**Background**

A builder of laboratory automation supplies plants that make paints, adhesives and dental materials. Technicians there carry closed cups by hand to a mixer and back, all shift. The builder needs a robotic mixing cell: a bench with an infeed and an outfeed belt, a robot arm with a gripper, and a bladeless dual-axis mixer.

**Goals**

- Mix unattended, from a cup's arrival to setting it down. The code on each cup's bottom is read first.
- Mix batches of 170 g to 1 kg at up to 2,750 rpm. All batches of one run have the same mass.
- Queue six cups at 160 mm pitch on each belt. A cup may stand anywhere across the belt.
- The bearings that carry the cup last 10,000 h at 2,000 rpm with 1 kg.
- The arm carries 5 kg at its tool face.

**Constraints**

- 25 cells a year.
- Cup: 1,100 ml, 112 mm across, 130 mm high with its lid. The lid is 118 mm across and 17 mm high.
- Floor space 1.8 m wide by 1.75 m deep; mass up to 400 kg; belt tops 900 ± 10 mm above the floor.
- Mixer supply: 230 V, 16 A, 3.6 kW.
- The site provides outer guarding and a control cabinet, which gives 48 V, 24 V, RS-485, digital inputs and outputs, and stop contacts.
- Tool face to ISO 9409-1-50-4-M6. The arm's foot takes four M8 on a 132 mm circle and two 8 mm pins on a 120 mm circle, so that spare arms fit.
- The mixer's lid cannot open while anything turns. Closing under power, it presses a hand with 75 N at most.
- The arm meets IP54, and spilt product stays out of the electrics.

The designer's answer:

**What the brief asks of the machine**

At 2,750 rpm (288 rad/s) each kilogram at 100 mm radius pulls 288² × 0.1 = 8.3 kN. That governs the mixer. The arm is governed by 5 kg at full stretch, the belts by a light queue.

**Getting a cup from belt to basket**

1. *Six axes.* The mixer's basket leans 40°, so the cup must lean too. A four-axis arm keeps it upright. A gantry would need 1,030 mm of travel from infeed to basket, and a tilting wrist as well. A six-axis arm at the rear of the bench reaches everything. The longest stretch, with the cup's top carried at 1,400 mm near the bench's front, puts 750 mm between shoulder and wrist axes; the links give 425 + 392 = 817 mm.

2. *A slotted bench.* 45 mm T-slot profiles carry belts, arm and mixer. A welded frame would need machined pads and fixed holes, while slots let each cell be lined up when its positions are taught. The deck stops at 810 mm, and the code reader looks up past it from the shelf. The arm's plate has four M8 screws 135 mm apart, and a 150 N m jolt loads each with 150 / 0.135 / 2 = 556 N.

3. *Belts through the front.* Six cups at 160 mm take 800 mm between first and last centre. The rollers stand 1,072 mm apart, so the belts run out over a front stand. Six full cups, about 7 kg, drag with about 20 N; the gearmotor's 1.7 N m gives 89 N at the 19 mm roller.

4. *A gripper that finds the lid.* On a 146 mm belt a 112 mm cup can stand 17 mm off centre. Two V cradles, 35° to each side, push it to the middle. A ledge above the lid and a lip below hold it by form. One self-locking motor drives two racks: 5.5 N m / 9 mm / 2 = 305 N each, of which friction leaves an estimated 195 N at the cup.

**Spinning the cup twice with one motor**

5. *A belt, not a second motor.* A 1 kg motor on the rotor would add 8.3 kN and need slip rings. Instead a toothed belt runs from a stationary 36-tooth wheel round the shaft, over six idlers, to a 76-tooth ring under the basket. The basket turns backwards at 36/76 of rotor speed, 1,303 rpm at most. At the motor's rated 10.5 N m the belt pulls 10.5 / 0.0286 = 367 N.

6. *The spindle.* Basket and 1 kg pull an estimated 21 kN, with 445 N m at the spindle's shoulder. That shoulder is 35 mm with a 16 mm bore, so it bends at 110 MPa, in tempered 42CrMo4. That reverses every turn, and fillet and bearing fit raise it: its fatigue sum is still to be done. Two tapered bearings carry it. The upper one (C 115 kN) takes about 27 kN: (115/27)^(10/3) is 125 million turns, or 1,600 h. At 2,000 rpm the load falls to 14.3 kN and life rises to 18,000 h.

7. *Balance instead of mass.* A heavy base could swallow unbalance, but 400 kg rules it out. Two steel counterweights sit low enough to cancel the spinning basket's gyroscopic couple as well. One-millimetre trim plates, 153 N each at full speed, suit the batch. The estimated remainder is 80 N and 50 N m at a motor flange that bears 160 N m. Motor and drum float on rubber mounts, and a vibration sensor ends the run-up if a cup is missing.

8. *The rotor arm* is milled from 7075. Its waist is 40 mm thick with a 20 mm radius, which leaves 1.9 mm to the ring gear. Its nose passes the guard drum by 5 mm.

**A lid that a robot and a hand can share**

9. An actuator strong enough to lift the lid alone could also crush a hand. A 60 N gas spring shares the lifting, and the actuator's clutch pushes with 400 N but pulls with only 50 N. Two spring-closed locks hold the lid. Both poles of their coils pass through the drive's standstill contacts. A switch must report the lid open before the arm enters.

**Two joint sizes for six axes**

10. Three large and three small joints share one layout: crossed roller bearing, 101:1 strain wave gear, frameless motor, pin brake, encoders and board. A planetary gear would need several stages for that ratio and would bring backlash. Large motors give 2.2 × 101 = 222 N m before losses, which leaves room for the 150 N m peak; small joints give 28 N m.

11. Stretched out, with the two last links slanting, the tool face lies 425 + 392 + 141 = 958 mm from the shoulder, and 5 kg needs 5 × 9.81 × 0.958 = 47 N m there. The links add an estimated 60 N m. The sum is 2 N m over the rated 105 N m, and well under the 150 N m peak. The forearm tube, 74 mm outside and bored to 69 mm at its ends, bends at 15 MPa under 150 N m.

12. Wires run through the hollow joints, gripped at each board and held again 165 to 261 mm away. One turn either way twists them by 1,380 to 2,180° a metre. Robot cables commonly bear a few hundred: these wires must be proven, or the joints' travel cut. Mixer looms stay on the chassis. On the hood, locks, lid actuator, lid switch and link socket are plugged; its mains and earth wires must be undone one by one.

**Making 25 a year**

- Profiles: sawn and anodised. Corner plates, shelves, brackets and case sheets: laser-cut, some bent. The case is welded, so 0.8 mm shims under its screws take up the 1 mm of play.
- Joint housings (75 of each size) and elbow: sand-cast A356. That is too few for a die, and solid bar would mostly become chips. Gear, bearing and shield seats are bored after casting, within 0.02 mm of each other (0.015 small).
- Flanges, shafts, collars, basket and wheels: turned; belt grooves milled.
- Joint caps and finger cradles: PA12 powder printing, without tools.
- Bought: motors, gears, bearings, belts, drive, safety relay, locks, struts, force sensor.

**Assembly and service**

1. Slide the T-nuts into the profiles; build the bench, then the stand.
2. Build each conveyor aside, slip its belt on from the side, and bolt it down.
3. Build the mixer's chassis and electrics, then the drive with its rotor. Balance in two planes with the basket running. Fit hood and console; bolt the mixer to the middle shelf.
4. Build the joints singly and join them from the base outward, threading the wires at each. Fit caps, then the gripper.
5. Test stop circuit and locks; teach the positions.

With hood and guard drum off, belt, idlers and tensioner are open from the side. Trim plates come out through the mouth.

**Check against the brief**

- Unattended cycle and code reading: to be tested.
- 1 kg at 2,750 rpm: not yet met, and to be tested. Three trim plates suit 170 g, and all sixteen 1 kg of ordinary density; 1 kg at twice the density of water needs 28, so each cell needs twelve more, loose, which aren't in the model yet. That two M8 screws clamp them against 28 × 153 N = 4.3 kN has to be checked before such a batch runs. The rotor arm's waist sees an estimated 160 MPa at every run, and its fatigue limit needs confirming. If it broke, the arm's nose with spindle, bearings, basket and cup would fly at the guard drum and the hood's mouth ring: these two and the lid must be proven to hold them. How thick they must be has to be worked out and tried, and a thicker drum costs weight.
- Queue of six: there is room, 800 mm of the 1,002 mm up to the pick position. The outfeed spaces its cups by belt steps, and without a sensor a cup could run off its front end. So a second cup sensor stands there on a short profile, looks back over the roller and stops that belt's motor; the speed signal tells the cabinet. It sees a lid while the cup's middle is at least 80 mm from the roller's axis, and from 0.31 m/s that takes only 0.31² / (2 × 0.08) = 0.6 m/s². Spacing and stopping are to be tested. Cups anywhere across the belt: to be tested.
- Cup bearings, 10,000 h at 2,000 rpm: to be tested. The upper one, which is loaded harder, comes to 18,000 h by estimate. At top speed it is only 1,600 h. Belt and idler bearings are service parts of unproven life.
- 5 kg: to be tested. At full stretch the shoulder needs an estimated 107 N m against 105 N m rated, so the arm may pass through that pose but not wait in it. Its control must still be set to let it wait with 5 kg only within 700 mm of the shoulder: 5 × 9.81 × 0.7 + 60 = 94 N m, which leaves a tenth for the guess in the 60. The buyer hasn't yet accepted that limit; without it the shoulder needs a larger gear. A load whose centre lies beyond the tool face needs more. Gripper and full cup weigh about 2.2 kg.
- Cup size: met as drawn; the holder's bore is 112.6 mm. Whether moulded cups stray by more has to be asked of the buyer.
- Floor space: met, 1,596 × 1,557 mm over screw heads, feet and the front cup sensor.
- Mass: about 300 kg by estimate; to be weighed.
- Belt height: met, 902 mm, with levelling feet.
- 3.6 kW: to be tested. 3.0 kW at the shaft and 120 W of controls need 87% from drive and motor; if they give less, the drive's torque must be limited.
- Cabinet supplies: 12 A at 48 V and 4 A at 24 V have to be agreed with the buyer. Tool face: met, four M6 on 50 mm. Arm foot: met, four M8 on 132 mm, two 8 mm pins on 120 mm.
- Lid locked while turning: to be tested on the first cell. The contacts watch only the motor: after a torn belt the basket may coast, so the release needs a delay that outlasts it.
- Lid force: not yet met near the hinge, and to be tested. A clutch that pulls with 70 N would press an estimated 63 N at the place reckoned worst, but 76 N with a weak gas spring, which would miss by 1 N. So it pulls with 50 N: of at most 70 × 0.054 + 4.9 (the lid's weight) = 8.7 N m that takes off 20 × 0.054 = 1.1 N m, and leaves 76 × 7.6 / 8.7 = 66 N. Nearer the hinge it presses harder: even with a full spring, 4.9 − 10 × 0.054 = 4.4 N m gives 75 N at 58 mm, and the mouth begins at 30 mm. A guard must keep hands out there. Whether 50 N still starts the open lid downward is to be tested.
- IP54: to be tested. Spills: not yet met, and to be tested. Gaiters, a foam seal and a dam round the shaft guard the electrics. The lock slots in the hood's top still need a rim, or sealed locks.

The main trade-off is trimming by hand: a new batch mass needs a person with a key before the run.

The model below doesn't yet have a rotor arm and spindle whose fatigue limits are confirmed, nor a drum, mouth ring and lid that are proven to hold the arm's nose if it breaks at full speed, nor a hand guard near the lid's hinge, nor lock slots that keep spills out, and that holds up its release.

design.py (build123d, millimetres) builds the pieces and their assembly, and ends with product, the parts list, where each made piece names the folder of its shop programs. Its other words: bodies: what moves as one, the first standing still; joins: how the copies of a body hold; joints: a tree, each at 0 in the pose drawn; stops: copies that meet at the end of a range; loops: pins that close a linkage; couples: gears, screws, belts and cables; order: each copy with the way it comes from, and how far; show: about six seconds of the product at work; bends: pressed aside as the other moves; yearly: how many are made in a year; spec: the ratings, loads, sizes and flows of such a product; drives: what moves each axis; tools: tool points with their payload; harnesses: wires and cables with their ends, holds and runs, cut to length; tolerances: datums, sizes and fits that matter, by piece. Part 1 of 6:

FILE: design.py
"""Robotic speed mixer workcell: a T-slot bench with two belt conveyors, a six-axis arm with gripper, and a dual-axis mixer."""

from collections import defaultdict
from dataclasses import dataclass
from functools import cache
from math import acos, atan2, cos, degrees, dist, hypot, pi, radians, sin, sqrt, tan

from build123d import *


# ---------------------------------------------------------------- Sizes: fits and standard parts
LEAD_IN = 0.5
SLIP = 0.02  # off the radius of a pilot
PILOT = 0.005  # on the radius of a pilot that centres a gear or the tool (H6/g5)
BOND = 0.04  # adhesive gap on the radius
SPIGOT_PLAY = 0.05  # off the radius of what enters a neck
BEARING_FIT = 0.005  # on the radius of a ball bearing's seats (k5, M6)
PRESS = 0.035  # on the radius of a press fit in a fine-bored seat
DOWEL_FIT = 0.02  # off the diameter of a reamed hole
DOWEL_SLOT = 1  # a dowel beside a pilot only clocks: its slot is so much longer than wide, along the radius
PITCH = {3: 0.5, 4: 0.7, 5: 0.8, 6: 1, 8: 1.25, 10: 1.5, 12: 1.75, 16: 2}
CLEARANCE = {3: 3.4, 4: 4.5, 5: 5.5, 6: 6.6, 8: 9, 10: 11, 12: 13.5}
CAP_HEAD = {3: 5.5, 4: 7, 5: 8.5, 6: 10, 8: 13, 10: 16, 12: 18}
BUTTON_HEAD = {3: 5.7, 4: 7.6, 5: 9.5, 6: 10.5, 8: 14}
HEX_HEAD = {8: (13, 5.3)}
SUNK_HEAD = 2.24  # ISO 10642, times the thread
BEARINGS = {"6802": (15, 24, 5), "6805": (25, 37, 7), "6901": (12, 24, 6), "30/8": (8, 22, 11), "32307B": (35, 80, 32.75), "33205": (25, 52, 22)}
TAPERS = {"32307B": (31, 25, 20, 2), "33205": (22, 18, 13, 1)}  # ISO 355: widths of cone and cup, contact angle, corner of the bore
UP, DOWN, LEFT, RIGHT, FRONT, BACK = (0, 0, 1), (0, 0, -1), (-1, 0, 0), (1, 0, 0), (0, -1, 0), (0, 1, 0)
SIDES = (-1, 1)
ON = (Align.CENTER, Align.CENTER, Align.MIN)
UNDER = (Align.CENTER, Align.CENTER, Align.MAX)

# ---------------------------------------------------------------- Sizes: bench
GRID = 45
HALF = GRID / 2
SLOT = [(5.1, 0), (5.1, 4), (10.5, 4), (10.5, 9), (6, 13.5)]  # half a 45-series T-slot: half width, depth
SLOT_LIP, SLOT_DEPTH = SLOT[1][1], SLOT[-1][1]
CORE_HOLE, CORNER_VOID, PROFILE_WALL, PROFILE_ROUND = 5, 7.5, 2.2, 3
BENCH_W, BENCH_D, DECK_Z = 1575, 855, 855
FOOT_Z, FOOT_PLATE_T, FOOT_D = 39, 16, 78
LEG_Z = FOOT_Z + FOOT_PLATE_T
LONG_RAIL, SHORT_RAIL = BENCH_W - 4 * GRID, BENCH_D - 2 * GRID
LOW_Z, MID_Z = 135, 630  # tops of the shelf rails
SHELF_T, PLATE_T = 6, 6
DECK_BARS = [GRID * (1 + 2 * k) for k in range(9)]
DECK_SCREWS = [x + side * HALF for x in DECK_BARS[2:] for side in SIDES]
LOW_BEARERS = [BENCH_W / 2 + k * 7 * GRID for k in (-1.5, -0.5, 0.5, 1.5)]
MID_BEARERS = [BENCH_D / 2 + k * 3.5 * GRID for k in (-1, 0, 1)]
SHELF_SCREWS = [(x, y) for x in (10 * GRID, BENCH_W - 10 * GRID) for y in (HALF, BENCH_D - HALF)]
STAND_Y, STAND_LEGS, STAND_BAR = -460, (150, 635), (32.5, 752.5)
ROBOT_X, ROBOT_Y = 720, 635
ROBOT_PLATE, ROBOT_PLATE_T, ROBOT_BOSS_T = 180, 15, 25

# ---------------------------------------------------------------- Sizes: conveyors
CONVEYORS = {"infeed": 222, "outfeed": 580}
HEAD_Y, TAIL_Y, ROLLER_Z = -632, 440, 881
ROLLER_R, ROLLER_CROWN = 19, 0.3
BELT_W, BELT_T = 146, 2
BED_HALF, BED_H, BED_SIDE, BED_WALL = 76, 37, 7, 3.5
BED_HEAD_Y, BED_TAIL_Y = HEAD_Y + 25, TAIL_Y - 30
TAIL_PLATE_L, TAIL_PLATE_H, TAIL_PLATE_T, TAIL_BEVEL = 125, 40, 10, 2
DRIVE_VENT, DRIVE_VENT_DROP = (42, 5), 41
# As drawn the belt is stretched by 0.3%. Over the take-up its way is 2250 to 2290 long: a belt 0.5% short slips on, and one 0.5% long stretches by 0.7%.
BELT_LENGTH, TAKE_UP, TAIL_SCREWS, DRIVE_SCREWS = 2263, 20, (45, 105), (55, 105)
CAM_X, CAM_R, CAM_L, CAM_FLATS, CAM_THROW = 75, 12, 16, 22, 6
CAM_STEP = 9  # a tail's cam has three pivot holes, whose ranges overlap by 3
ROLLER_FLOAT, MOTOR_SLIDE = 1, (-2, 8)
BRACKET_YS, BRACKET_L, BRACKET_FOOT, BRACKET_H, BRACKET_T = (STAND_Y, 262), 84, 60, 43, 4
DRIVE_DROP, GUARD_W, GUARD_TOP, GUARD_BOTTOM, GUARD_ROUND = 130, 84, 28, 172, 30
GUARD_DEPTH, GUARD_T, GUARD_SCREWS = 30, 1.5, (-52, -100)
GUARD_BLOCK, GUARD_PLAY = (10, 64, 22), 0.4
GEARMOTOR_W, GEARMOTOR_L, GEARMOTOR_HOLES = 80, 52, 50
BELT_PITCH = 5  # T5 and HTD 5M toothed belts
PULLEY_TEETH, GEARMOTOR_PILOT = 24, 24
CUP_SENSOR_AT, CUP_SENSOR_EAR = (5.5 * GRID, TAIL_Y + 43), -18  # clear of the belt at the end of the take-up
FRONT_SENSOR_AT, SENSOR_BAR_L = (CONVEYORS["outfeed"] - 20, HEAD_Y - 43), 168  # clear of the belt's motor as the conveyor is set down


def pulley_radius(teeth):
    """Tip radius of a T5 pulley."""
    return round(teeth * BELT_PITCH / pi - 0.85, 1) / 2


# ---------------------------------------------------------------- Sizes: arm
SHOULDER_HEIGHT, UPPER_ARM, FOREARM = 162.5, 425, 392.2
WRIST_OFFSET, WRIST_LINK, TOOL_LINK, FOREARM_OFFSET = 133.3, 99.7, 99.6, 7
ARM_HEADING, UPPER_ARM_RISE, FOREARM_RISE, WRIST_RISE, TOOL_LEAN, TOOL_TURN = 200, 97.5, -15, 1, -5, 15
GEAR_RATIO = 101
BASE_D, BASE_BOLT_CIRCLE, BASE_FLANGE_T, BASE_PIN_CIRCLE = 149, 132, 12, 120
BASE_CABLE_Z, GLAND_D, GLAND_PITCH, GLAND_L = 20, 16, 1.5, 10
NECK_SCREWS, NECK_SINK, BAND_T = 8, 0.3, 2
BAND_FREE = 0.98  # a seal band's bore before it is stretched on, as a share of its seat
STANDOFF, BOARD_T, CAP_WALL = 13, 1.6, 2
GASKET_T, GASKET_GAP = 2, 1.35
STANDOFF_ANGLES, SOLENOID_ANGLE, STAR_T = (60, 180, 300), 120, 2
END_TURNS, WINDING_GAP, TUBE_Z, BUSH_WALL, BUSH_PLAY = 3, 1, -2, 1, 0.015
TUBE_GRIND = 0.1  # off the radius of the stock tube, so that it runs clear in its bush
DIAPHRAGM_T, DIAPHRAGM_ROOM, PRELOAD_ROOM, SHIELD_PILOT_L = 0.5, 1, 1, 2
# A stop from 3030 rpm leaves 0.15 J in the large star's spring arm, which puts 700 N on the pin; then the star slips at 75 N.
STAR_ARM, STAR_GAP, BRAKE_PIN_D, SOLENOID_R, SOLENOID_NOSE = (5, 3), 0.5, 4, 5.5, 8
BRIDGE_ENDS, BRIDGE_W, BRIDGE_T, BRIDGE_FOOT = (-5.5, 9.5), 26, 2.5, 2.5  # about the brake pin, X outward
BRIDGE_H, BRIDGE_SCREWS = STAR_T + 2 * STAR_GAP + BRIDGE_T, [(5.5, side * 8.5) for side in SIDES]


@dataclass(frozen=True)
class Neck:
    """A socket that takes a spigot, with a ring of radial screws under a seal band."""
    outer: float
    seat: float
    room: float
    depth: float
    screw: int
    screw_length: int
    rebate = property(lambda n: n.outer - 1)
    band = property(lambda n: n.depth - 1)
    hole = property(lambda n: n.seat - n.screw_length - 2)


LARGE_NECK, ELBOW_NECK, SMALL_NECK = Neck(56, 50, 44, 12, 4, 12), Neck(43, 37, 33, 9, 3, 10), Neck(36.5, 31, 27, 9, 3, 10)


@dataclass(frozen=True)
class Module:
    """A joint. Z runs along its axis from the output face to the cap, and the neck points along X. The inside is"""
    name: str
    radius: float
    neck: Neck
    neck_z: float
    neck_x: float
    neck_floor: float
    rim_low: float
    top: float
    wall: float
    screw: int
    screws: tuple  # how many hold flange, output bearing and circular spline
    cross_bearing: tuple  # bore, roller circle, outside, width
    inner_circle: float
    outer_circle: float
    flange_web: float
    lengths: tuple  # of the same screws
    cup_r: float
    spline_r: float
    spline_circle: float
    spline_t: float
    bulkhead: tuple
    bearing: str
    stator_r: float
    rotor_r: float
    shaft_r: float
    shaft_end_r: float
    tube: tuple  # outside, wall
    shield_z: float
    post_r: float
    lead_hole: float
    rings: tuple  # outer radii of the output and the motor encoder ring
    cup_bore: float
    boss: tuple  # the flexspline's: outside, bolt circle, thickness, distance from the circular spline
    boss_screws: tuple  # count, size, length
    bush_l: float
    bundle: float  # of the bus wires, where the wire guide grips them
    rim_high = property(lambda j: j.neck_z + j.radius + 3)
    rim_slope = property(lambda j: degrees(atan2(j.rim_high - j.rim_low, 2 * j.radius)))
    hub_r = property(lambda j: j.cross_bearing[1] / 2 - 2)
    gear_z = property(lambda j: JOINT_GAP + j.cross_bearing[3])
    boss_z = property(lambda j: j.bulkhead[0] - j.spline_t - j.boss[3])
    cup_floor = property(lambda j: j.boss_z + j.boss[2])
    relief_z = property(lambda j: j.cup_floor - DIAPHRAGM_T - DIAPHRAGM_ROOM)
    tube_r = property(lambda j: j.tube[0] / 2 - TUBE_GRIND)
    pin_r = property(lambda j: j.rings[1] + 1 + SOLENOID_R)
    star_r = property(lambda j: j.pin_r + 1.5)
    rear_bearing_z = property(lambda j: j.shield_z - SHIELD_PILOT_L)
    shield_top = property(lambda j: j.shield_z + BEARINGS[j.bearing][2] + 0.5)
    shaft_top = property(lambda j: j.shield_top + 7)
    stack_z = property(lambda j: j.bulkhead[1] + WINDING_GAP + END_TURNS)
    stator_h = property(lambda j: j.shield_z - 1.5 - j.bulkhead[1])
    winding = property(lambda j: (j.rotor_r + 1.5, j.stator_r - 2))
    winding_room = property(lambda j: (j.winding[0] - WINDING_GAP, j.winding[1] + WINDING_GAP, j.bulkhead[1], j.bulkhead[1] + j.stator_h + 2 * WINDING_GAP))
    board_z = property(lambda j: j.shield_top + STANDOFF)
    board_r = property(lambda j: j.post_r + 4)
    ring_z = property(lambda j: j.board_z - 2.2)
    post_top = property(lambda j: j.board_z + BOARD_T + STANDOFF)


JOINT_GAP, SEAL_LIP = 1, 1.25
LARGE = Module("Large", radius=58, neck=LARGE_NECK, neck_z=62, neck_x=76, neck_floor=48, rim_low=91, top=131, wall=3.5,
               screw=4, screws=(16, 8, 12), cross_bearing=(45, 70, 105, 15), inner_circle=55, outer_circle=94, flange_web=8, lengths=(20, 20, 16),
               cup_r=31.5, spline_r=42.5, spline_circle=75, spline_t=10, bulkhead=(46, 59), bearing="6805",
               stator_r=38, rotor_r=21.5, shaft_r=14, shaft_end_r=11, tube=(16, 1), shield_z=85, post_r=44, lead_hole=14, rings=(14, 23),
               cup_bore=20, boss=(40, 30, 3, 24), boss_screws=(8, 6, 25), bush_l=10, bundle=3.2)  # cup-type strain wave set, size 25
SMALL = Module("Small", radius=38, neck=SMALL_NECK, neck_z=45, neck_x=WRIST_LINK - 45, neck_floor=29, rim_low=62, top=100, wall=3,
               screw=3, screws=(10, 6, 6), cross_bearing=(25, 45, 70, 12), inner_circle=33, outer_circle=57, flange_web=7, lengths=(16, 16, 12),
               cup_r=17.5, spline_r=25, spline_circle=44, spline_t=6, bulkhead=(33, 43), bearing="6802",
               stator_r=25, rotor_r=14.5, shaft_r=8.75, shaft_end_r=6.5, tube=(8, 0.5), shield_z=59, post_r=29, lead_hole=11, rings=(9, 15),
               cup_bore=11, boss=(23, 17, 2.4, 17.5), boss_screws=(6, 4, 20), bush_l=6, bundle=2.4)  # cup-type strain wave set, size 14
# Sockets on the driver boards, for the neck's cable, the tube's cable and the motor
DRIVER_PLUGS = {LARGE: [(25, 9), (-30, 0), (25, -8)], SMALL: [(11, 8.5), (-19, 9), (16, -7.5)]}
ROTOR_SEAT_ZONE = {LARGE: 0.02, SMALL: 0.015}  # position of the rotor's seats to the circular spline's
SADDLE, SADDLE_H = 12, 4.5  # the arm's tie saddles
BASE_H = SHOULDER_HEIGHT - LARGE.neck_z
ELBOW_Z, ELBOW_X, ELBOW_WALL = LARGE.neck_x - FOREARM_OFFSET, 72, 5
ELBOW_CROOK = (61, 0, 52)  # the bend's sections fan out about this point
ELBOW_RADII = (56, 56, 55.5, 54, 50.5, 46, 43)
WRIST_SPACER = WRIST_OFFSET - FOREARM_OFFSET - WRIST_LINK
UPPER_TUBE_D, FORE_TUBE_D, TUBE_WALL, COLLAR_L, COLLAR_PLUG = 86, 74, 3, 16, 30
# The tubes' ends are bored to H8. A land centres each, and the epoxy beyond it bears 1.2 MPa under the shoulder's 150 N m.
TUBE_SKIM, COLLAR_LAND, LINK_BOND = 0.5, 4, 0.12

# ---------------------------------------------------------------- Sizes: tool end, gripper and cup
TOOL_R, TOOL_L = 37, TOOL_LINK - SMALL.neck_z
TOOL_BULKHEAD, SENSOR_D, SENSOR_T, SENSOR_CIRCLE, SENSOR_SCREWS = (30, 35), 58, 11, 42, 8
TOOL_SOCKET_Z = 21
SENSOR_PILOT_R, SENSOR_DOWEL = 10, (SENSOR_CIRCLE / 2, 0)
FLANGE_D, FLANGE_CIRCLE, FLANGE_RECESS, FLANGE_PIN_HOLE = 63, 50, 31.5, 6.01  # ISO 9409-1-50-4-M6, pin hole 6 H7
FLANGE_T = TOOL_L - TOOL_BULKHEAD[1] - SENSOR_T
COUPLING_SLOT_W, COUPLING_SLOT_DEPTH = 6 + 2 * SLIP, 4  # for the flange's dowel
COUPLING_T, GRIPPER_R, GRIPPER_CIRCLE = 16, 37, 63
GRIPPER_L, GRIPPER_WAIST, GRIPPER_FLATS = 84, 23, 48
GRIP_MOTOR_D, GRIP_MOTOR_L, GRIP_MOTOR_Z, GRIP_MOTOR_HOLES = 32, 44, 66, 24
PINION_TEETH, RACK_Z, RACK_BACK, RACK_ENDS, RACK_STEP = 18, 72, 20, (-34, 34), 11.7  # module 1
GRIP_SHAFT_R, GRIP_SHAFT_FLAT, PINION_W = 3, 2.5, 10
RACK_PLAY = 0.06
RACK_LANE = (PINION_TEETH / 2 - 1 - RACK_PLAY, RACK_BACK + RACK_PLAY)
GRIP_COVER_T, GRIP_COVER_SCREWS = 3, 52
FINGER_Z, FINGER_W, FINGER_T, FINGER_SCREWS = GRIPPER_L + GRIP_COVER_T + 0.5, 20, 8, (13, 21.5)
JAW_RANGE = (-8, 17)
JAW_STOP, JAW_STOP_D, JAW_SLOT_W, JAW_SLOT_DEPTH = (20, 14.5), 3, 4, 2.5
SIDE_COVER_HALF, SIDE_COVER_ZS, SIDE_COVER_T = 25, (50, 62, 81), 2.5
SIDE_COVER_SCREWS = [(side * 13, 67) for side in SIDES]
CUP_R, CUP_H, CUP_LID_R, CUP_LID_H, CUP_Z = 56, 130, 59, 17, 181
# The cradles touch the lid 35 degrees to each side, well over their angle of friction, and so centre a cup that stands 17 aside.
CRADLE_ANGLE, CRADLE_HALF, CRADLE_T, CRADLE_RELIEF, CRADLE_SINK = 35, 43, 6, 1, 0.5
CRADLE_LEDGE, CRADLE_LIP = (6, 4), (2.4, 3)  # over the lid's top and under its skirt: reach and thickness
CRADLE_SCREWS = [(side * 5, CUP_LID_H / 2) for side in SIDES]

# ---------------------------------------------------------------- Sizes: mixer case and lid, about the rotor's axis
MIXER_X, MIXER_Y = 1260, 600
CASE_T, SEAM, WELD_GAP = 2, 1, 0.15
CASE_HALF, TOP_HALF, NOSE_HALF = 213, 164, 140  # inside faces
NOSE_Y, CHEEK_Y, SEAM_Y, BROW_Y, TOP_FRONT_Y, TOP_REAR_Y, REAR_Y = -430, -355, -291, -264, -150, 163, 200
CASE_Z, PANEL_Z, NOSE_Z, KNEE_Z, BROW_Z, TOP_Z = 672, 867, 919, 971, 1125, 1204
FASCIA_SLOPE = atan2(BROW_Z - NOSE_Z, BROW_Y - NOSE_Y)
MOUTH_D, MOUTH_DEPTH = 244, 82
VENT_Y, VENT_Z, VENT, GRILLE, GRILLE_SCREWS = -3, 1056, (80, 58), (122, 84), (106, 68)
SCREEN, SCREEN_GLASS, SCREEN_CUTOUT, SCREEN_SCREWS, SCREEN_V = (238, 160), (172, 96), (204, 128), (222, 100), 97
STOP_AT = (166, 167)
LOUVRES, LOUVRE_W = [(110 + 16.5 * k, 1008 - 5.5 * k, 94 - 17 * k) for k in range(5)], 6  # from the console's rear edge, height and length
PANEL_SCREWS = {"hood": [(160, 885), (25, 885), (-110, 885)],
                "console": [(-261, 1043), (-174, 960), (-174, 823), (-203, 750)],
                "service": [(180, 700), (180, 845), (-130, 700), (-130, 845)]}
NOSE_SCREWS, NOSE_TAB = [(side * 95, 697) for side in SIDES], (20, 25)
MOUNT_D, MOUNT_H = 40, 40
CHASSIS_Z, CHASSIS_T, FRAME_T = MID_Z + SHELF_T + MOUNT_H, 6, 4
FLOOR_Z = CHASSIS_Z + CHASSIS_T
COVER_PLAY, COVER_SHIM_T = 1, 0.8  # on each side, under hood and console; the shims under their screws are picked to suit the covers as welded
FRAME_HALF = CASE_HALF - COVER_PLAY
MIXER_FEET = [(side * 160, y) for side in SIDES for y in (-275, 150)]
HINGE_X, HINGE_Y, HINGE_W, HINGE_LEAF, KNUCKLE_R = 94, 152, 46, 30, 5
HINGE_Z = TOP_Z + CASE_T + KNUCKLE_R
HINGE_SCREWS = [(side * 14, -20) for side in SIDES]
LID_OPEN, LID_MOST = 76, 82
LID_HALF, LID_REAR, LID_CORNER, LID_FRONT, HANDLE_L = 165, 6, 280, 305, 60
LID_DISC_D, LID_BAND = 236, (97, 195)
LID_PLATE_T, LID_PANE_T, LID_LINER_T = 8, 8, 15
LID_SCREWS = {"rear": [(side * 140, -82) for side in SIDES] + [(0, -19)],
              "front": [(side * 115, -255) for side in SIDES] + [(0, -288)],
              "liner": [(side * 140, -146) for side in SIDES]}
STRIKE_X, STRIKE_V = 145, 232
ROD_X, ROD_V, LUG, LUG_PIN = 141, 50, (12, 26, 17), 10
LID_LUG, LID_LUG_PIN = (12, 26, 32), 25  # the rods pass 21 from the hinge when the lid is open, and 54 when it is shut
LID_STOP, LID_STOP_Y = (40, 6), 8.5  # behind each hinge
ROD_FOOT_Z = 950
ROD_SLOT, ROD_SLOT_AT = (36, 76), (ROD_X - 3, 116)
BOOT_T, BOOT_FLANGE, BOOT_RIM, BOOT_SKIRT, BOOT_BORE, BOOT_NECK = 1.7, 4, 3, 24, 17, (165, 175)  # the neck's ends are measured along the strut
BOOT_PLEATS, PLEAT_DEPTH = 3, 7  # the neck swings by 22, and the pleats let the 59 high wall lengthen by 13
LID_SWITCH_AT, LID_SWITCH_L = 128, 22  # along the actuator

# ---------------------------------------------------------------- Sizes: mixer drive and rotor
# The rotor sits on the servo's shaft, which bears 2 kN at its end, or 160 N m at the flange.
# The vibration sensor ends a run-up before an unbalance reaches that: at about 1100 rpm if the cup is missing.
MOTOR_PLATE_Z, MOTOR_PLATE_T, MOTOR_PLATE_R = 906, 15, 180
POSTS = [(sx * 178, sy * 72) for sx in SIDES for sy in SIDES]
DRUM_R, DRUM_T, DRUM_H, DRUM_FOOT_T, DRUM_EAR_R, DRUM_MOUTH_R = 170, 3, 186, 5, 12, 118
DRUM_SCREWS = [(sx * 132, sy * 132) for sx in SIDES for sy in SIDES]
CHAMBER_SEAL_W, CHAMBER_SEAL_T = 14, 10
SERVO_W, SERVO_L, SERVO_FLANGE_T, SERVO_PILOT, SERVO_CIRCLE = 180, 212, 18, 114.3, 200
SERVO_SHAFT, SERVO_SHOULDER, SERVO_THREAD, KEY_W, HUB_WASHER_T = 35, 40, 28, 10, 6
VIBRATION_AT, VIBRATION_L = (-80, -125), 45
# The belt pulls 370 N at the rated 10.5 N m and bears about 500 N; its quarter twists are eight widths long.
WHEEL_TEETH, RING_TEETH, WHEEL_SEAT, TOOTH_W = 36, 76, 50, 15
GROOVE_R, GROOVE_DEPTH, TOOTH_ROUND, CORD_HEIGHT = 1.6, 2.2, 0.45, 0.57  # ISO 13050 H5M
BASKET_TILT, CUP_TOP = 40, (-8, 1150)
BASKET_R, BASKET_WALL, BASKET_H, BASKET_FLOOR, BASKET_CIRCLE = 65, 4, 82, 8, 54
HOLDER_FLOOR, HOLDER_CIRCLE, HOLDER_SINK, HOLDER_LEAD = 4, 80, 0.5, (3.2, 12)
RING_T, RING_WEB, RING_RECESS_R, RING_FLANGE_R = 17, 4, 53, 64
# Basket and 1 kg pull 21 kN at 2750 rpm: the upper bearing (C 115 kN) takes 27 kN, L10 1600 h, and 18000 h at 2000 rpm.
# The spindle's filleted shoulder bends with 445 N m, or 110 MPa.
UPPER_BEARING, LOWER_BEARING, BEARING_WEB = "32307B", "33205", 12
SPINDLE_FLANGE_R, SPINDLE_FLANGE_T, SPINDLE_SHOULDER_R, SPINDLE_FILLET, SPINDLE_HOLLOW = 34, 8, 23, 2, (16, 52)
SPINDLE_Z, SPINDLE_BOSS, SPINDLE_SPACER_T, SPINDLE_WASHER_R, SPINDLE_WASHER_T = -21, 59, 4, 16, 7
BEARING_CAP_R, BEARING_CAP_T, BEARING_CAP_H, BEARING_CAP_CIRCLE = 35.5, 3, 10, 62
BEARING_CAP_PILOT, BEARING_CAP_ROOM = 1.5, (24, 8)
ROTOR_Z, ROTOR_WAIST_Z, ROTOR_HUB_Z, ROTOR_TOP_Z = 945, 980, 991, 1072
ROTOR_HALF, ROTOR_TAIL, ROTOR_STEP, ROTOR_NOSE = 48, -140, -66, 158
ROTOR_WAIST_R, ROTOR_ROOT_R = 20, 11  # the waist bends at every run, and is as round as the ring gear allows
ROTOR_COVER_R, ROTOR_COVER_T, ROTOR_COVER_SCREWS = 160, 3, [(x, side * y) for x, y in ((-128, 14), (-118, 38)) for side in SIDES]
# The basket's spin adds a gyroscopic couple of 101 N m at 2750 rpm, and 140 with 1 kg turning in the cup. The counterweights stand low enough to cancel it:
# trimmed, any batch leaves under 80 N and 50 N m at the flange. Each rotor is balanced in two planes with its basket running.
WEIGHT_AT, WEIGHT_D, WEIGHT_L = (-106, 1040), 48, 32
TAIL_HOLE_AT, TAIL_HOLE_D = (-88, 995), 44  # lifts the tail's centre of mass
# A trim weight offsets 153 N at 2750 rpm, at the height of the batch. Three suit 170 g, twelve 500 g, sixteen 1 kg, and 28 suit 1 kg of density 2.
TRIM_COUNT, TRIM_X, TRIM_SIZE, TRIM_T, TRIM_SCREW_L = 16, -88, (40, 70), 1, 45
TRIM_SCREWS = [(TRIM_X, side * 20) for side in SIDES]
IDLER_R, IDLER_FLANGE_R, IDLER_W, IDLER_SHIM_T, IDLER_BEARING = 18, 21, 16, 1, "30/8"
# The four idlers on the belt's toothed side are grooved; their second flange is staked on.
IDLER_TEETH, IDLER_FLANGE_T, IDLER_HUB_R, IDLER_STAKE = 24, 1, 14, (0.4, 0.6)
CIRCLIP_GROOVE, CIRCLIP_T = (23, 1.1), 1  # DIN 472, 22 bore
MIX_BELT_W, MIX_BELT_T, MIX_BELT_Z = 12, 1.75, 935  # the belt's back without its teeth
# On its pitch line the belt's way is 1594 long as drawn, and 1578 to 1610 over the tension frame's travel.
REAR_IDLER_X, FRONT_IDLER, TENSION_TRAVEL = -134, (70, 26), 8
TENSIONER_L, TENSIONER_T, TENSIONER_FRONT, TENSIONER_STEP = 48, 12, -101, -94
TENSIONER_SCREWS, TENSIONER_WASHER = [(-120, side * 11) for side in SIDES], (8.4, 21, 4)
JACK_Z, JACK_L = ROTOR_Z + TENSIONER_T / 2, 20
# Frame and idlers pull 3.3 kN outward at 2750 rpm; two M6 stop screws take it, at 82 MPa.
STOP_SCREW_YS, STOP_SCREW_L = [side * 26 for side in SIDES], 70
# Units on the chassis: middle, size, and the spacing of their two screws along X
UNITS = {"Servo controller": ((0, -190), (190, 80, 150), 210), "Power supply": ((0, 140), (130, 70, 40), 150),
         "Brake resistor": ((168, 0), (40, 90, 60), 54), "Safety relay": ((156, -195), (45, 100, 100), 62)}
# The floor fan blows about 120 m3/h past drive and motor to the rear slots and the grilles: 450 W warm it by 11 K.
FAN, FLOOR_FAN, FLOOR_FAN_AT = (60, 25, 50), (92, 38, 82.5), (-159, -215)  # width, depth, spacing of the screws
REAR_SLOTS, REAR_SLOT, REAR_SLOTS_AT = 16, (70, 6), (-45, 805)
IO_BOARD, IO_BOARD_AT = (190, 80), (0, -335)
IO_BOARD_HOLES = [(x, side * 35) for x in (-90, 0, 90) for side in SIDES]
# Place, JST series and nets. Only sockets that may be swapped without harm take the same plug.
INTERLOCK_PLUGS = {
    "supply": ((-78, 28), "VH", "VIN GND"), "fan": ((-63, 30), "PH", "+24V FAN"), "floor fan": ((-53, 30), "PH", "+24V FAN"),
    "vibration": ((-41, 30), "XH", "+24V GND SHAKE"), "left lock": ((-25, 30), "XH", "VLOCK RETURN STOP1 GUARD1"),
    "link": ((-25, 16), "XH", "MID1 BACK1 MID2 BACK2 START CELL1A CELL1B CELL2A CELL2B GND A B"),
    "servo": ((21, 30), "XH", "GUARD1 GUARD2 GND A B +24V VLOCK RETURN LOCK"), "right lock": ((50, 30), "XH", "VLOCK RETURN STOP2 GUARD2"),
    "actuator": ((72, 30), "XH", "LID2 LID1"), "reader": ((-55, -30), "PH", "+24V GND A B"), "screen": ((-16, -30), "PH", "+24V GND A B"),
    "stop": ((14, -30), "VH", "LOOP1 MID1 LOOP2 MID2"),
    "relay": ((54, -30), "XH", "+24V GND LOOP1 BACK1 LOOP2 BACK2 START CELL1A CELL1B CELL2A CELL2B +24V STOP2 +24V STOP1"),
    "lid switch": ((84, 20), "PH", "+24V GND RAISED")}
READER_AT, READER = (870, 555), (44, 54, 36)
INLET_AT, GROMMET_AT = (110, 760), (-115, -362)
RING_TERMINAL_T = 0.8
EARTH_SCREWS = {"inlet": (138, 70), "hood": (180, 112), "console": (125, -345), "drive": (135, -110), "supply": (92, 150)}
EARTH_STUDS = {"hood": ((165, REAR_Y, 780), FRONT), "console": ((110, NOSE_Y, 750), BACK)}
FLOOR_TIES = {"left centre": (-126, -55), "left rear": (-122, 40), "mains rear": (110, 45), "mains front": (110, -45)}
FRAME_TIES = {"front": (-205, 810, BACK), "middle": (-150, 900, UP), "high": (-150, 1010, UP), "top": (-165, 1090, UP)}
RAIL_TIES = {"front rail": (-30, 868, BACK), "rear rail": (110, 868, BACK)}


# ---------------------------------------------------------------- Features that many pieces share
def facing(origin, way, x_dir=None):
    """A place at origin whose Z points along way."""
    return Plane(origin, x_dir=x_dir, z_dir=way).location


def polar(radius, angle):
    return radius * cos(radians(angle)), radius * sin(radians(angle))


def bolt_circle(diameter, count, z, way=UP, start=None):
    """Places on a circle; the first lies half a step from X unless start is given."""
    first = 180 / count if start is None else start
    return [facing((*polar(diameter / 2, first + k * 360 / count), z), way) for k in range(count)]


def radial(radius, z, count=NECK_SCREWS):
    """Places round a barrel, each facing outward."""
    return [Rot(0, 0, (k + 0.5) * 360 / count) * facing((radius, 0, z), RIGHT) for k in range(count)]


def corners(size):
    return [(sx * size[0] / 2, sy * size[1] / 2) for sx in SIDES for sy in SIDES]


def outline(points):
    """A face on XY through points; a third number breaks that corner with a chamfer."""
    path = []
    for before, here, after in zip([points[-1], *points], points, [*points[1:], points[0]]):
        corner = Vector(here[:2])
        path += [corner + (Vector(p[:2]) - corner).normalized() * here[2] for p in (before, after)] if len(here) > 2 else [corner]
    area = sum(a.cross(b).Z for a, b in zip(path, [*path[1:], path[0]]))
    return Face(Wire.make_polygon(path if area > 0 else path[::-1]))


def half_section(points):
    """The section of a round piece about Z, from (radius, z) points."""
    return Plane.XZ * outline(points)


def ring_section(inner, outer, low, high):
    return half_section([(inner, low), (outer, low), (outer, high), (inner, high)])


def bore(points):
    """Cuts a round hollow at the current places."""
    add(Solid.revolve(half_section([(0, points[0][1]), *points, (0, points[-1][1])]), 360, Axis.Z), mode=Mode.SUBTRACT)


def drill(diameter, depth):
    bore([(diameter / 2, 0), (diameter / 2, -depth)])


def blind(diameter, depth):
    """A hole that ends in the drill's point."""
    bore([(diameter / 2, 0), (diameter / 2, -depth), (0.1, -depth - 0.3 * (diameter - 0.2))])


def tap(size, depth):
    """A blind thread, with its tap drill three pitches deeper."""
    core = (size - PITCH[size]) / 2
    bore([(size / 2, 0), (size / 2, -depth), (core, -depth), (core, -depth - 3 * PITCH[size])])


def countersink(size, depth, sunk=0):
    head, shank = SUNK_HEAD * size / 2 + sunk, CLEARANCE[size] / 2
    bore([(head, 0), (shank, shank - head), (shank, -depth)])


def counterbore(size, depth, head_depth):
    head, shank = CAP_HEAD[size] / 2 + 0.5, CLEARANCE[size] / 2
    bore([(head, 0), (head, -head_depth), (shank, -head_depth), (shank, -depth)])


def plain_ring(inner, outer, height):
    with BuildPart() as ring:
        revolve(ring_section(inner, outer, 0, height), Axis.Z)
    return ring.part


def gear_outline(module, teeth, shift=0):
    """Involute teeth of 20 degrees, with a tooth on +X."""
    pitch_r = module * teeth / 2
    base, root, tip = pitch_r * cos(radians(20)), pitch_r + (shift - 1.25) * module, pitch_r + (shift + 1) * module

    def half_angle(r):
        roll = acos(min(base / r, 1))
        return 90 / teeth + degrees((1 + 2 * shift / teeth) * tan(radians(20)) - radians(20) - tan(roll) + roll)

    edges = []
    for k in range(teeth):
        middle = k * 360 / teeth
        rising, falling = ([polar(r, middle + side * half_angle(r)) for r in (root, pitch_r, tip)] for side in SIDES)
        edges += [Edge.make_three_point_arc(*rising), Edge.make_three_point_arc(rising[2], polar(tip, middle), falling[2]),
                  Edge.make_three_point_arc(*falling[::-1]), Edge.make_line(falling[0], polar(root, middle + 360 / teeth - half_angle(root)))]
    return Face(Wire(edges))


def belt_wheel_radius(teeth):
    return round(teeth * BELT_PITCH / (2 * pi) - CORD_HEIGHT, 2)


def belt_wheel_outline(teeth):
    """Round-bottomed grooves and rounded tips for an HTD 5M belt, with a groove on +X."""
    tip = belt_wheel_radius(teeth)
    deep, shallow, apart = tip - GROOVE_DEPTH + GROOVE_R, tip - TOOTH_ROUND, GROOVE_R + TOOTH_ROUND
    half = degrees(acos((deep ** 2 + shallow ** 2 - apart ** 2) / (2 * deep * shallow)))
    centre, crest = Vector(polar(shallow, half)), Vector(polar(tip, half))
    flank = centre + (Vector(deep, 0) - centre) * (TOOTH_ROUND / apart)
    rising = [flank, centre + ((flank + crest) / 2 - centre).normalized() * TOOTH_ROUND, crest]
    falling = [Vector(p.X, -p.Y) for p in rising[::-1]]
    arcs = ((polar(tip, half - 360 / teeth), polar(tip, -180 / teeth), falling[0]), falling, (falling[2], (tip - GROOVE_DEPTH, 0), flank), rising)
    return Face(Wire([Edge.make_three_point_arc(*arc).rotate(Axis.Z, k * 360 / teeth) for k in range(teeth) for arc in arcs]))


class Strip:
    """Sheet with bends along Y. path: the corners (x, z) of its underside; the metal lies to the left of it."""

    def __init__(self, path, thickness, radius):
        self.thickness, self.radius, self.k = thickness, radius, 0.38 if radius <= thickness else 0.5
        headings = [atan2(b[1] - a[1], b[0] - a[0]) for a, b in zip(path, path[1:])]
        self.turns = [(b - a + pi) % (2 * pi) - pi for a, b in zip(headings, headings[1:])]
        setbacks = [0, *((radius + thickness * (turn > 0)) * tan(abs(turn) / 2) for turn in self.turns), 0]
        self.flats, self.planes, start = [], [], 0
        for k, heading in enumerate(headings):
            end = start + dist(path[k], path[k + 1]) - setbacks[k] - setbacks[k + 1]
            along = Vector(cos(heading), 0, sin(heading))
            self.flats.append((start, end))
            self.planes.append(Plane(Vector(path[k][0], 0, path[k][1]) + along * (setbacks[k] - start), along, (-along.Z, 0, along.X)))
            start = end + abs([*self.turns, 0][k]) * (radius + self.k * thickness)

    def fold(self, blank):
        """The piece that a flat blank becomes."""
        def between(start, end):
            return blank.face() & outline([(start, -2000), (end, -2000), (end, 2000), (start, 2000)])

        with BuildPart() as sheet:
            for flat, plane in zip(self.flats, self.planes):
                extrude(plane * between(*flat), self.thickness, dir=plane.z_dir)
            for (_, start), (end, _), plane, turn in zip(self.flats, self.flats[1:], self.planes, self.turns):
                zone = between(start, end).bounding_box()
                edge = Plane.YZ.offset(start) * outline([(zone.min.Y, 0), (zone.max.Y, 0), (zone.max.Y, self.thickness), (zone.min.Y, self.thickness)])
                centre = plane.from_local_coords((start, 0, self.thickness + self.radius if turn > 0 else -self.radius))
                add(Solid.revolve(plane * edge, abs(degrees(turn)), Axis(centre, FRONT if turn > 0 else BACK)))
        return sheet.part


# ---------------------------------------------------------------- Standard parts
def socket_screw(size, length, head, top):
    tip = 0.12 * size
    with BuildPart() as screw:
        revolve(half_section([(0, -length), (size / 2, -length, tip), *head, (0, top)]), Axis.Z)
        with BuildSketch(Plane.XY.offset(top)):
            RegularPolygon(0.31 * size, 6, major_radius=False)
        extrude(amount=-0.4 * size, mode=Mode.SUBTRACT)
    return screw.part


def make_cap_screw(size, length):
    r = CAP_HEAD[size] / 2
    return socket_screw(size, length, [(size / 2, 0), (r, 0), (r, size, 0.08 * size)], size)


def make_button_screw(size, length):
    r, height = BUTTON_HEAD[size] / 2, 0.55 * size
    return socket_screw(size, length, [(size / 2, 0), (r, 0), (r, 0.15 * height), (0.9 * r, 0.4 * height), (0.43 * r, height)], height)


def make_sunk_screw(size, length):
    r = SUNK_HEAD * size / 2
    return socket_screw(size, length, [(size / 2, size / 2 - r), (r, 0)], 0)


def make_set_screw(size, length):
    return socket_screw(size, length, [(size / 2, 0)], 0)


def hexagon(size, flats, height):
    with BuildPart() as nut:
        with BuildSketch():
            RegularPolygon(flats / 2, 6, major_radius=False)
            Circle(size / 2, mode=Mode.SUBTRACT)
        extrude(amount=height)
    return nut.part


def make_hex_screw(size, length):
    with BuildPart() as screw:
        with BuildSketch():
            RegularPolygon(HEX_HEAD[size][0] / 2, 6, major_radius=False)
        extrude(amount=HEX_HEAD[size][1])
        revolve(half_section([(0, -length), (size / 2, -length, 0.12 * size), (size / 2, 0), (0, 0)]), Axis.Z)
    return screw.part


def make_dowel(diameter, length):
    with BuildPart() as dowel:
        revolve(half_section([(0, 0), (diameter / 2, 0, LEAD_IN), (diameter / 2, length, LEAD_IN), (0, length)]), Axis.Z)
    return dowel.part


def make_bearing_ring(code, which):
    inside, outside, width = BEARINGS[code]
    split = (inside + 0.32 * (outside - inside)) / 2
    return plain_ring(inside / 2, split, width) if which == "inner" else plain_ring(split + 0.2, outside / 2, width)


def make_taper_ring(code, which):
    """The cup's back face is z = 0. The inner ring is the cone with its rollers and seal."""
    (inside, outside, width), (cone, cup, angle, corner) = BEARINGS[code], TAPERS[code]

    def race(z, gap=0):
        return outside / 2 - 2 - (cup - z) * tan(radians(angle)) - gap, z

    inner = [(inside / 2, width - cone, LEAD_IN), race(width - cone, 0.2), race(cup, 0.2), ((inside + outside) / 4 - 3, width), (inside / 2, width, corner)]
    with BuildPart() as ring:
        revolve(half_section(inner if which == "inner" else [race(0), (outside / 2, 0, 1), (outside / 2, cup), race(cup)]), Axis.Z)
    return ring.part


# ---------------------------------------------------------------- Bench
@cache
def profile_section(cells):
    """A 45 x 45 or 90 x 45 T-slot section, its long side along X."""
    slot = outline([(x, HALF - depth) for x, depth in SLOT] + [(-x, HALF - depth) for x, depth in SLOT[::-1]])
    inset = CORNER_VOID + 2 * PROFILE_WALL
    with BuildSketch() as section:
        RectangleRounded(cells * GRID, GRID, PROFILE_ROUND)
        with GridLocations(GRID, 0, cells, 1):
            add([slot, Rot(0, 0, 180) * slot], mode=Mode.SUBTRACT)
            Circle(CORE_HOLE / 2, mode=Mode.SUBTRACT)
        add([Pos(side * (cells - 1) * HALF, 0) * Rot(0, 0, -90 * side) * slot for side in SIDES], mode=Mode.SUBTRACT)
        with GridLocations(cells * GRID - inset, GRID - inset, 2, 2):
            Rectangle(CORNER_VOID, CORNER_VOID, mode=Mode.SUBTRACT)
        if cells == 2:
            half_void = [(9.5, -20), (9.5, -12), (15.5, -6), (15.5, 6), (9.5, 12), (9.5, 20)]
            add(outline(half_void + [(-x, -y) for x, y in half_void]), mode=Mode.SUBTRACT)
    return section.sketch


def profile(cells, length, tapped=(), cross_holes=()):
    """A length of profile along Z. tapped: the ends (0 or 1) whose cores take M6; cross_holes: where M6 screws pass through."""
    with BuildPart() as bar:
        extrude(profile_section(cells), length)
        for end in tapped:
            with Locations(facing((0, 0, end * length), UP if end else DOWN, RIGHT)), GridLocations(GRID, 0, cells, 1):
                drill(6, 22)
        if cross_holes:
            with Locations([facing((0, -HALF, z), FRONT) for z in cross_holes]):
                drill(CLEARANCE[6], GRID)
    return bar.part


def make_leg():
    return profile(2, DECK_Z - LEG_Z, tapped=[0])


def make_top_rail():
    return profile(1, LONG_RAIL, cross_holes=[x - 2 * GRID for x in DECK_SCREWS])


def make_low_rail():
    return profile(1, LONG_RAIL)


def make_cross_rail():
    return profile(1, SHORT_RAIL)


def make_middle_rail():
    return profile(2, LONG_RAIL)


def make_side_rail():
    return profile(2, SHORT_RAIL)


def make_deck_bar():
    return profile(2, SHORT_RAIL, tapped=[0, 1])


def make_shelf_bearer():
    return profile(2, BENCH_W - 2 * GRID)


def make_stand_leg():
    return profile(2, DECK_Z - GRID - LEG_Z, tapped=[0])


def make_stand_bar():
    return profile(2, STAND_BAR[1] - STAND_BAR[0])


def make_stand_tie():
    return profile(2, STAND_LEGS[1] - STAND_LEGS[0] - GRID)


def make_sensor_bar():
    return profile(1, SENSOR_BAR_L)


def corner_plate(leg, rail):
    """Covers a leg and a rail of so many cells and reaches two cells along each; the origin is the frame's corner."""
    wide, high = (leg + 2) * GRID - 1, (rail + 2) * GRID - 1
    cells = [(i, k) for i in range(leg + 2) for k in range(rail + 2) if i < leg or k < rail]
    with BuildPart() as plate:
        with BuildSketch() as shape:
            add(outline([(1, 1), (wide, 1), (wide, rail * GRID), (leg * GRID, high), (1, high)]))
            fillet(shape.vertices(), 3)
            with Locations([(HALF + i * GRID, HALF + k * GRID) for i, k in cells]):
                Circle(CLEARANCE[8] / 2, mode=Mode.SUBTRACT)
        extrude(amount=PLATE_T)
    return plate.part


def make_small_corner_plate():
    return corner_plate(1, 1)


def make_medium_corner_plate():
    return corner_plate(2, 1)


def make_tall_corner_plate():
    return corner_plate(1, 2)


def make_large_corner_plate():
    return corner_plate(2, 2)


def make_bearer_plate():
    with BuildPart() as plate:
        with BuildSketch():
            with Locations((0, HALF)):
                RectangleRounded(2 * GRID - 2, 2 * GRID - 2, 3)
            with Locations((0, 0), (0, GRID)):
                Circle(CLEARANCE[8] / 2, mode=Mode.SUBTRACT)
        extrude(amount=PLATE_T)
    return plate.part


def make_foot_plate():
    with BuildPart() as plate:
        with BuildSketch():
            RectangleRounded(2 * GRID, GRID, PROFILE_ROUND)
        extrude(amount=FOOT_PLATE_T)
        with Locations((0, 0, FOOT_PLATE_T)):
            drill(16, FOOT_PLATE_T)
            with GridLocations(GRID, 0, 2, 1):
                countersink(6, FOOT_PLATE_T)
    return plate.part


def shelf(bolts=(), tapped=()):
    with BuildPart() as plate:
        with BuildSketch():
            with Locations((BENCH_W / 2, BENCH_D / 2)):
                Rectangle(BENCH_W - 1, BENCH_D - 1)
                with GridLocations(BENCH_W, BENCH_D, 2, 2):
                    RectangleRounded(4 * GRID + 2, 2 * GRID + 2, 3, mode=Mode.SUBTRACT)
        extrude(amount=SHELF_T)
        with Locations([(x, y, SHELF_T) for x, y in SHELF_SCREWS]):
            countersink(6, SHELF_T)
        for spots, diameter in ((bolts, CLEARANCE[8]), (tapped, 4)):
            if spots:
                with Locations([(x, y, SHELF_T) for x, y in spots]):
                    drill(diameter, SHELF_T)
    return plate.part


def make_lower_shelf():
    return shelf()


def make_middle_shelf():
    reader = [(READER_AT[0] + side * (READER[0] / 2 + 10), READER_AT[1]) for side in SIDES]
    return shelf([(MIXER_X + x, MIXER_Y + y) for x, y in MIXER_FEET], reader)


def make_robot_plate():
    with BuildPart() as plate:
        with BuildSketch():
            RectangleRounded(ROBOT_PLATE, ROBOT_PLATE, 5)
        extrude(amount=ROBOT_PLATE_T)
        Cylinder(BASE_D / 2 + 1, ROBOT_BOSS_T, align=ON)
        with Locations((0, 0, ROBOT_PLATE_T)), GridLocations(3 * GRID, 3 * GRID, 2, 2):
            counterbore(8, ROBOT_PLATE_T, ROBOT_PLATE_T - PLATE_T)
        with Locations(bolt_circle(BASE_BOLT_CIRCLE, 4, ROBOT_BOSS_T)):
            drill(8, ROBOT_BOSS_T)
        with Locations(bolt_circle(BASE_PIN_CIRCLE, 2, ROBOT_BOSS_T)):
            drill(8 - DOWEL_FIT, ROBOT_BOSS_T)
    return plate.part


def slot_nut(size, holes):
    """Lies along X under the lips of a slot whose face is z = 0."""
    half = [(4.9, -1), (4.9, -SLOT_LIP), (9.5, -SLOT_LIP), (9.5, -9), (7.5, -11)]
    with BuildPart() as nut:
        extrude(Plane.YZ * outline(half + [(-y, z) for y, z in half[::-1]]), 10 + (holes - 1) * HALF, both=True)
        with GridLocations(GRID, 0, holes, 1):
            drill(size, SLOT_DEPTH)
    return nut.part


def make_slot_nut():
    return slot_nut(8, 1)


def make_double_slot_nut():
    return slot_nut(8, 2)


def make_shelf_slot_nut():
    return slot_nut(6, 1)


def gusset_holes(cells):
    """Where a gusset's screws enter the two profiles; its legs lie along X and Z."""
    reach = cells * GRID - HALF + 2
    return [facing(at, way, along) for y in [(k - (cells - 1) / 2) * GRID for k in range(cells)]
            for at, way, along in (((reach, y, 0), UP, RIGHT), ((0, y, reach), RIGHT, UP))]


def gusset(cells):
    size = cells * GRID - 2
    with BuildPart() as bracket:
        extrude(Plane.XZ * outline([(0, 0), (size, 0), (size, PLATE_T), (PLATE_T, size), (0, size)]), size / 2, both=True)
        with Locations((PLATE_T, 0, PLATE_T)):
            Box(size, size - 8, size, align=(Align.MIN, Align.CENTER, Align.MIN), mode=Mode.SUBTRACT)
        with Locations([hole * Pos(0, 0, PLATE_T) for hole in gusset_holes(cells)]):
            drill(CLEARANCE[8], PLATE_T)
    return bracket.part


def make_small_gusset():
    return gusset(1)


def make_large_gusset():
    return gusset(2)


def make_levelling_foot():
    with BuildPart() as foot:
        revolve(half_section([(0, 0), (FOOT_D / 2, 0, 1), (FOOT_D / 2, 13, 3), (12, 19), (12, 26, 2), (8, 26), (8, 85, 1), (0, 85)]), Axis.Z)
    return foot.part


def make_foot_nut():
    return hexagon(16, 24, 8)


def make_end_cap():
    with BuildPart() as cap:
        with BuildSketch():
            RectangleRounded(2 * GRID, GRID, PROFILE_ROUND)
        extrude(amount=3)
        with GridLocations(GRID, 0, 2, 1):
            Cylinder(CORE_HOLE / 2 + PRESS, 10, align=UNDER)
    return cap.part


def make_slot_clip():
    """Snaps behind the lips of a slot along X, and holds a cable that runs along it."""
    y = SLOT[0][0] - 0.1
    leg = [(y - 1, 0), (y, 0), (y, -SLOT_LIP), (y + 0.5, -SLOT_LIP), (y - 0.4, -SLOT_LIP - 2.5), (y - 1, -SLOT_LIP - 2.5)]
    with BuildPart() as clip:
        Box(12, 14, 14, align=ON)
        for side in SIDES:
            extrude(Plane.YZ * outline([(side * y, z) for y, z in leg]), 6, both=True)
        with Locations(facing((6, 0, 8), RIGHT)):
            drill(6, 12)
    return clip.part


# ---------------------------------------------------------------- Conveyors
BED_LENGTH = BED_TAIL_Y - BED_HEAD_Y

BED_CLIPS, DECK_CLIPS = (-290, -160), (110, 430, 750)
BED_HOLES = ([(side, HEAD_Y + d) for side, screws in zip(SIDES, (TAIL_SCREWS, DRIVE_SCREWS)) for d in screws]
             + [(side, TAIL_Y - d) for side in SIDES for d in TAIL_SCREWS] + [(side, y + k * HALF) for side in SIDES for y in BRACKET_YS for k in SIDES])
BRACKET = Strip([(0, BRACKET_H), (0, 0), (BRACKET_FOOT, 0)], BRACKET_T, BRACKET_T)
GUARD_BAND = Strip([(GUARD_W / 2, -76 + WELD_GAP), (GUARD_W / 2, GUARD_TOP), (-GUARD_W / 2, GUARD_TOP), (-GUARD_W / 2, -GUARD_BOTTOM),
                    (GUARD_W / 2, -GUARD_BOTTOM), (GUARD_W / 2, -76 - WELD_GAP)], GUARD_T, GUARD_ROUND - GUARD_T)
CAM_PIVOTS = [(-1, HEAD_Y + CAM_X), (-1, TAIL_Y - CAM_X), (1, TAIL_Y - CAM_X)]
SPARE_PIVOTS = [(side, TAIL_Y - CAM_X + k * CAM_STEP) for side in SIDES for k in SIDES]
GUARD_BLOCKS = [(side * (GUARD_W / 2 - GUARD_T - GUARD_PLAY - GUARD_BLOCK[0] / 2), sum(GUARD_SCREWS) / 2) for side in SIDES]


def bed_section():
    cell = BED_HALF - BED_SIDE - BED_WALL / 2
    with BuildSketch() as section:
        RectangleRounded(2 * BED_HALF, BED_H, 1)
        with GridLocations(cell + BED_WALL, 0, 2, 1):
            RectangleRounded(cell, BED_H - 2 * BED_WALL, 4, mode=Mode.SUBTRACT)
        with Locations((0, 9)), GridLocations(2 * BED_HALF, 0, 2, 1):
            Rectangle(5, 5, mode=Mode.SUBTRACT)
    return section.sketch


def make_conveyor_bed():
    """Along Z from the tail end; Y is up."""
    with BuildPart() as bed:
        extrude(bed_section(), BED_LENGTH)
        spots = [(side, y, 0) for side, y in BED_HOLES] + [(1, y, 0) for y in BED_CLIPS] + [(side, y, -CAM_THROW / 2) for side, y in CAM_PIVOTS + SPARE_PIVOTS]
        with Locations([facing((side * BED_HALF, z, BED_TAIL_Y - y), (side, 0, 0)) for side, y, z in spots]):
            drill(6, BED_SIDE)
    return bed.part


def roller(stub):
    """A crowned roller; stub lengthens one journal for the pulley."""
    inside, _, width = BEARINGS["6901"]
    journal, face, end = inside / 2 + BEARING_FIT, BED_HALF - 1.5, BED_HALF + width
    half = [(ROLLER_R, 30), (ROLLER_R - ROLLER_CROWN, face, LEAD_IN), (7.5, face), (7.5, BED_HALF), (journal, BED_HALF)]
    tip = [(journal, end, LEAD_IN), (5, end), (5, end + stub, LEAD_IN)] if stub else [(journal, end, LEAD_IN)]
    with BuildPart() as drum:
        revolve(half_section([(0, -end), (journal, -end, LEAD_IN), *[(p[0], -p[1], *p[2:]) for p in half[::-1]], *half, *tip, (0, end + stub)]), Axis.Z)
    return drum.part


def make_drive_roller():
    return roller(28)


def make_tail_roller():
    return roller(0)


FIXED_SEAT = (BEARINGS["6901"][1] / 2 - BEARING_FIT, BEARINGS["6901"][2])
FLOATING_SEAT = (BEARINGS["6901"][1] / 2 + BEARING_FIT, BEARINGS["6901"][2] + ROLLER_FLOAT)  # H7; it takes up the scatter of the bed's width


def roller_seat(seat, width, depth):
    bore([(seat + LEAD_IN, 0), (seat, -LEAD_IN), (seat, -width), (10, -width), (10, -depth)])


def make_tail_plate():
    """The face against the bed is z = 0."""
    with BuildPart() as plate:
        with BuildSketch():
            Circle(TAIL_PLATE_H / 2)
            Rectangle(TAIL_PLATE_L, TAIL_PLATE_H, align=(Align.MIN, Align.CENTER))
            with Locations([(x, 0) for x in TAIL_SCREWS]):
                SlotCenterToCenter(TAKE_UP, CLEARANCE[6], mode=Mode.SUBTRACT)
            with Locations((CAM_X, 0)):
                SlotCenterToCenter(CAM_THROW + 1, 2 * CAM_R + 0.1, rotation=90, mode=Mode.SUBTRACT)
        extrude(amount=TAIL_PLATE_T)
        chamfer(plate.faces().sort_by(Axis.Z)[-1].outer_wire().edges(), TAIL_BEVEL)
        with Locations(facing((0, 0, 0), DOWN)):
            roller_seat(*FLOATING_SEAT, FLOATING_SEAT[1] + 1)
    return plate.part


def make_tension_cam():
    """Turned about its screw by a spanner on the flats, which stand clear of the tail plate."""
    with BuildPart() as cam:
        Cylinder(CAM_R, CAM_L, align=ON)
        with Locations([(0, side * (CAM_FLATS + CAM_R) / 2, TAIL_PLATE_T) for side in SIDES]):
            Box(2 * CAM_R, CAM_R, CAM_L, align=ON, mode=Mode.SUBTRACT)
        with Locations((CAM_THROW, 0, CAM_L)):
            drill(CLEARANCE[6], CAM_L)
    return cam.part


def guard_outline():
    with BuildSketch() as shape:
        with Locations((0, (GUARD_TOP - GUARD_BOTTOM) / 2)):
            RectangleRounded(GUARD_W, GUARD_TOP + GUARD_BOTTOM, GUARD_ROUND)
    return shape.sketch


def make_drive_plate():
    """The motor slides in slots: up to slip the belt over the pulleys' flanges, and down to tension it."""
    with BuildPart() as plate:
        with BuildSketch() as shape:
            add(guard_outline())
            add(outline([(0, TAIL_PLATE_H / 2), (TAIL_PLATE_L, TAIL_PLATE_H / 2), (TAIL_PLATE_L, -TAIL_PLATE_H / 2), (90, -TAIL_PLATE_H / 2), (90, -95, 10), (0, -95)]))
            fillet([shape.vertices().sort_by_distance((x, y, 0))[0] for x, y in ((GUARD_W / 2 - 9, TAIL_PLATE_H / 2), (90, -TAIL_PLATE_H / 2), (GUARD_W / 2, -95))], 8)
        extrude(amount=TAIL_PLATE_T)
        with Locations(facing((0, 0, 0), DOWN)):
            roller_seat(*FIXED_SEAT, TAIL_PLATE_T)
        with Locations([(x, 0, TAIL_PLATE_T) for x in DRIVE_SCREWS]):
            drill(CLEARANCE[6], TAIL_PLATE_T)
        with BuildSketch(), Locations((0, sum(MOTOR_SLIDE) / 2 - DRIVE_DROP)):
            SlotCenterToCenter(MOTOR_SLIDE[1] - MOTOR_SLIDE[0], GEARMOTOR_PILOT + 0.1, rotation=90)
            with GridLocations(GEARMOTOR_HOLES, GEARMOTOR_HOLES, 2, 2):
                SlotCenterToCenter(MOTOR_SLIDE[1] - MOTOR_SLIDE[0], CLEARANCE[5], rotation=90)
        with BuildSketch(), Locations((0, -DRIVE_VENT_DROP)):
            SlotCenterToCenter(*DRIVE_VENT)
        extrude(amount=TAIL_PLATE_T, mode=Mode.SUBTRACT)
        with Locations([facing((x, y + side * 12, 0), DOWN) for x, y in GUARD_BLOCKS for side in SIDES]):
            countersink(4, TAIL_PLATE_T)
    return plate.part


def bracket_blank():
    length = BRACKET.flats[-1][1]
    with BuildSketch() as blank:
        RectangleRounded(length, BRACKET_L, 5, align=(Align.MIN, Align.CENTER))
        with Locations((DECK_Z + BRACKET_H - ROLLER_Z, 0)), GridLocations(0, GRID, 1, 2):
            Circle(CLEARANCE[6] / 2, mode=Mode.SUBTRACT)
        with Locations((length - BRACKET_FOOT - BED_HALF + 2.5 * GRID, 0)), GridLocations(0, GRID, 1, 2):
            SlotCenterToCenter(11, CLEARANCE[8], mode=Mode.SUBTRACT)
    return blank.sketch


def make_conveyor_bracket():
    return BRACKET.fold(bracket_blank())


def guard_band_blank():
    holes = [GUARD_BAND.planes[flat].to_local_coords(Vector(0, 0, z)).X for flat, z in zip((0, 4, 2, 2), 2 * GUARD_SCREWS)]
    with BuildSketch() as blank:
        Rectangle(GUARD_BAND.flats[-1][1], GUARD_DEPTH, align=(Align.MIN, Align.CENTER))
        with Locations([(x, 0) for x in holes]):
            Circle(CLEARANCE[4] / 2, mode=Mode.SUBTRACT)
    return blank.sketch


def make_guard_band():
    return GUARD_BAND.fold(guard_band_blank())


def make_guard_face():
    with BuildPart() as plate:
        extrude(guard_outline(), GUARD_T)
    return plate.part


def make_guard_block():
    with BuildPart() as block:
        Box(*GUARD_BLOCK, align=ON)
        with Locations([facing((0, side * 12, 0), DOWN) for side in SIDES]):
            tap(4, 12)
        with Locations([facing((GUARD_BLOCK[0] / 2, z - GUARD_BLOCKS[0][1], GUARD_DEPTH / 2), RIGHT) for z in GUARD_SCREWS]):
            drill(4, GUARD_BLOCK[0])
    return block.part
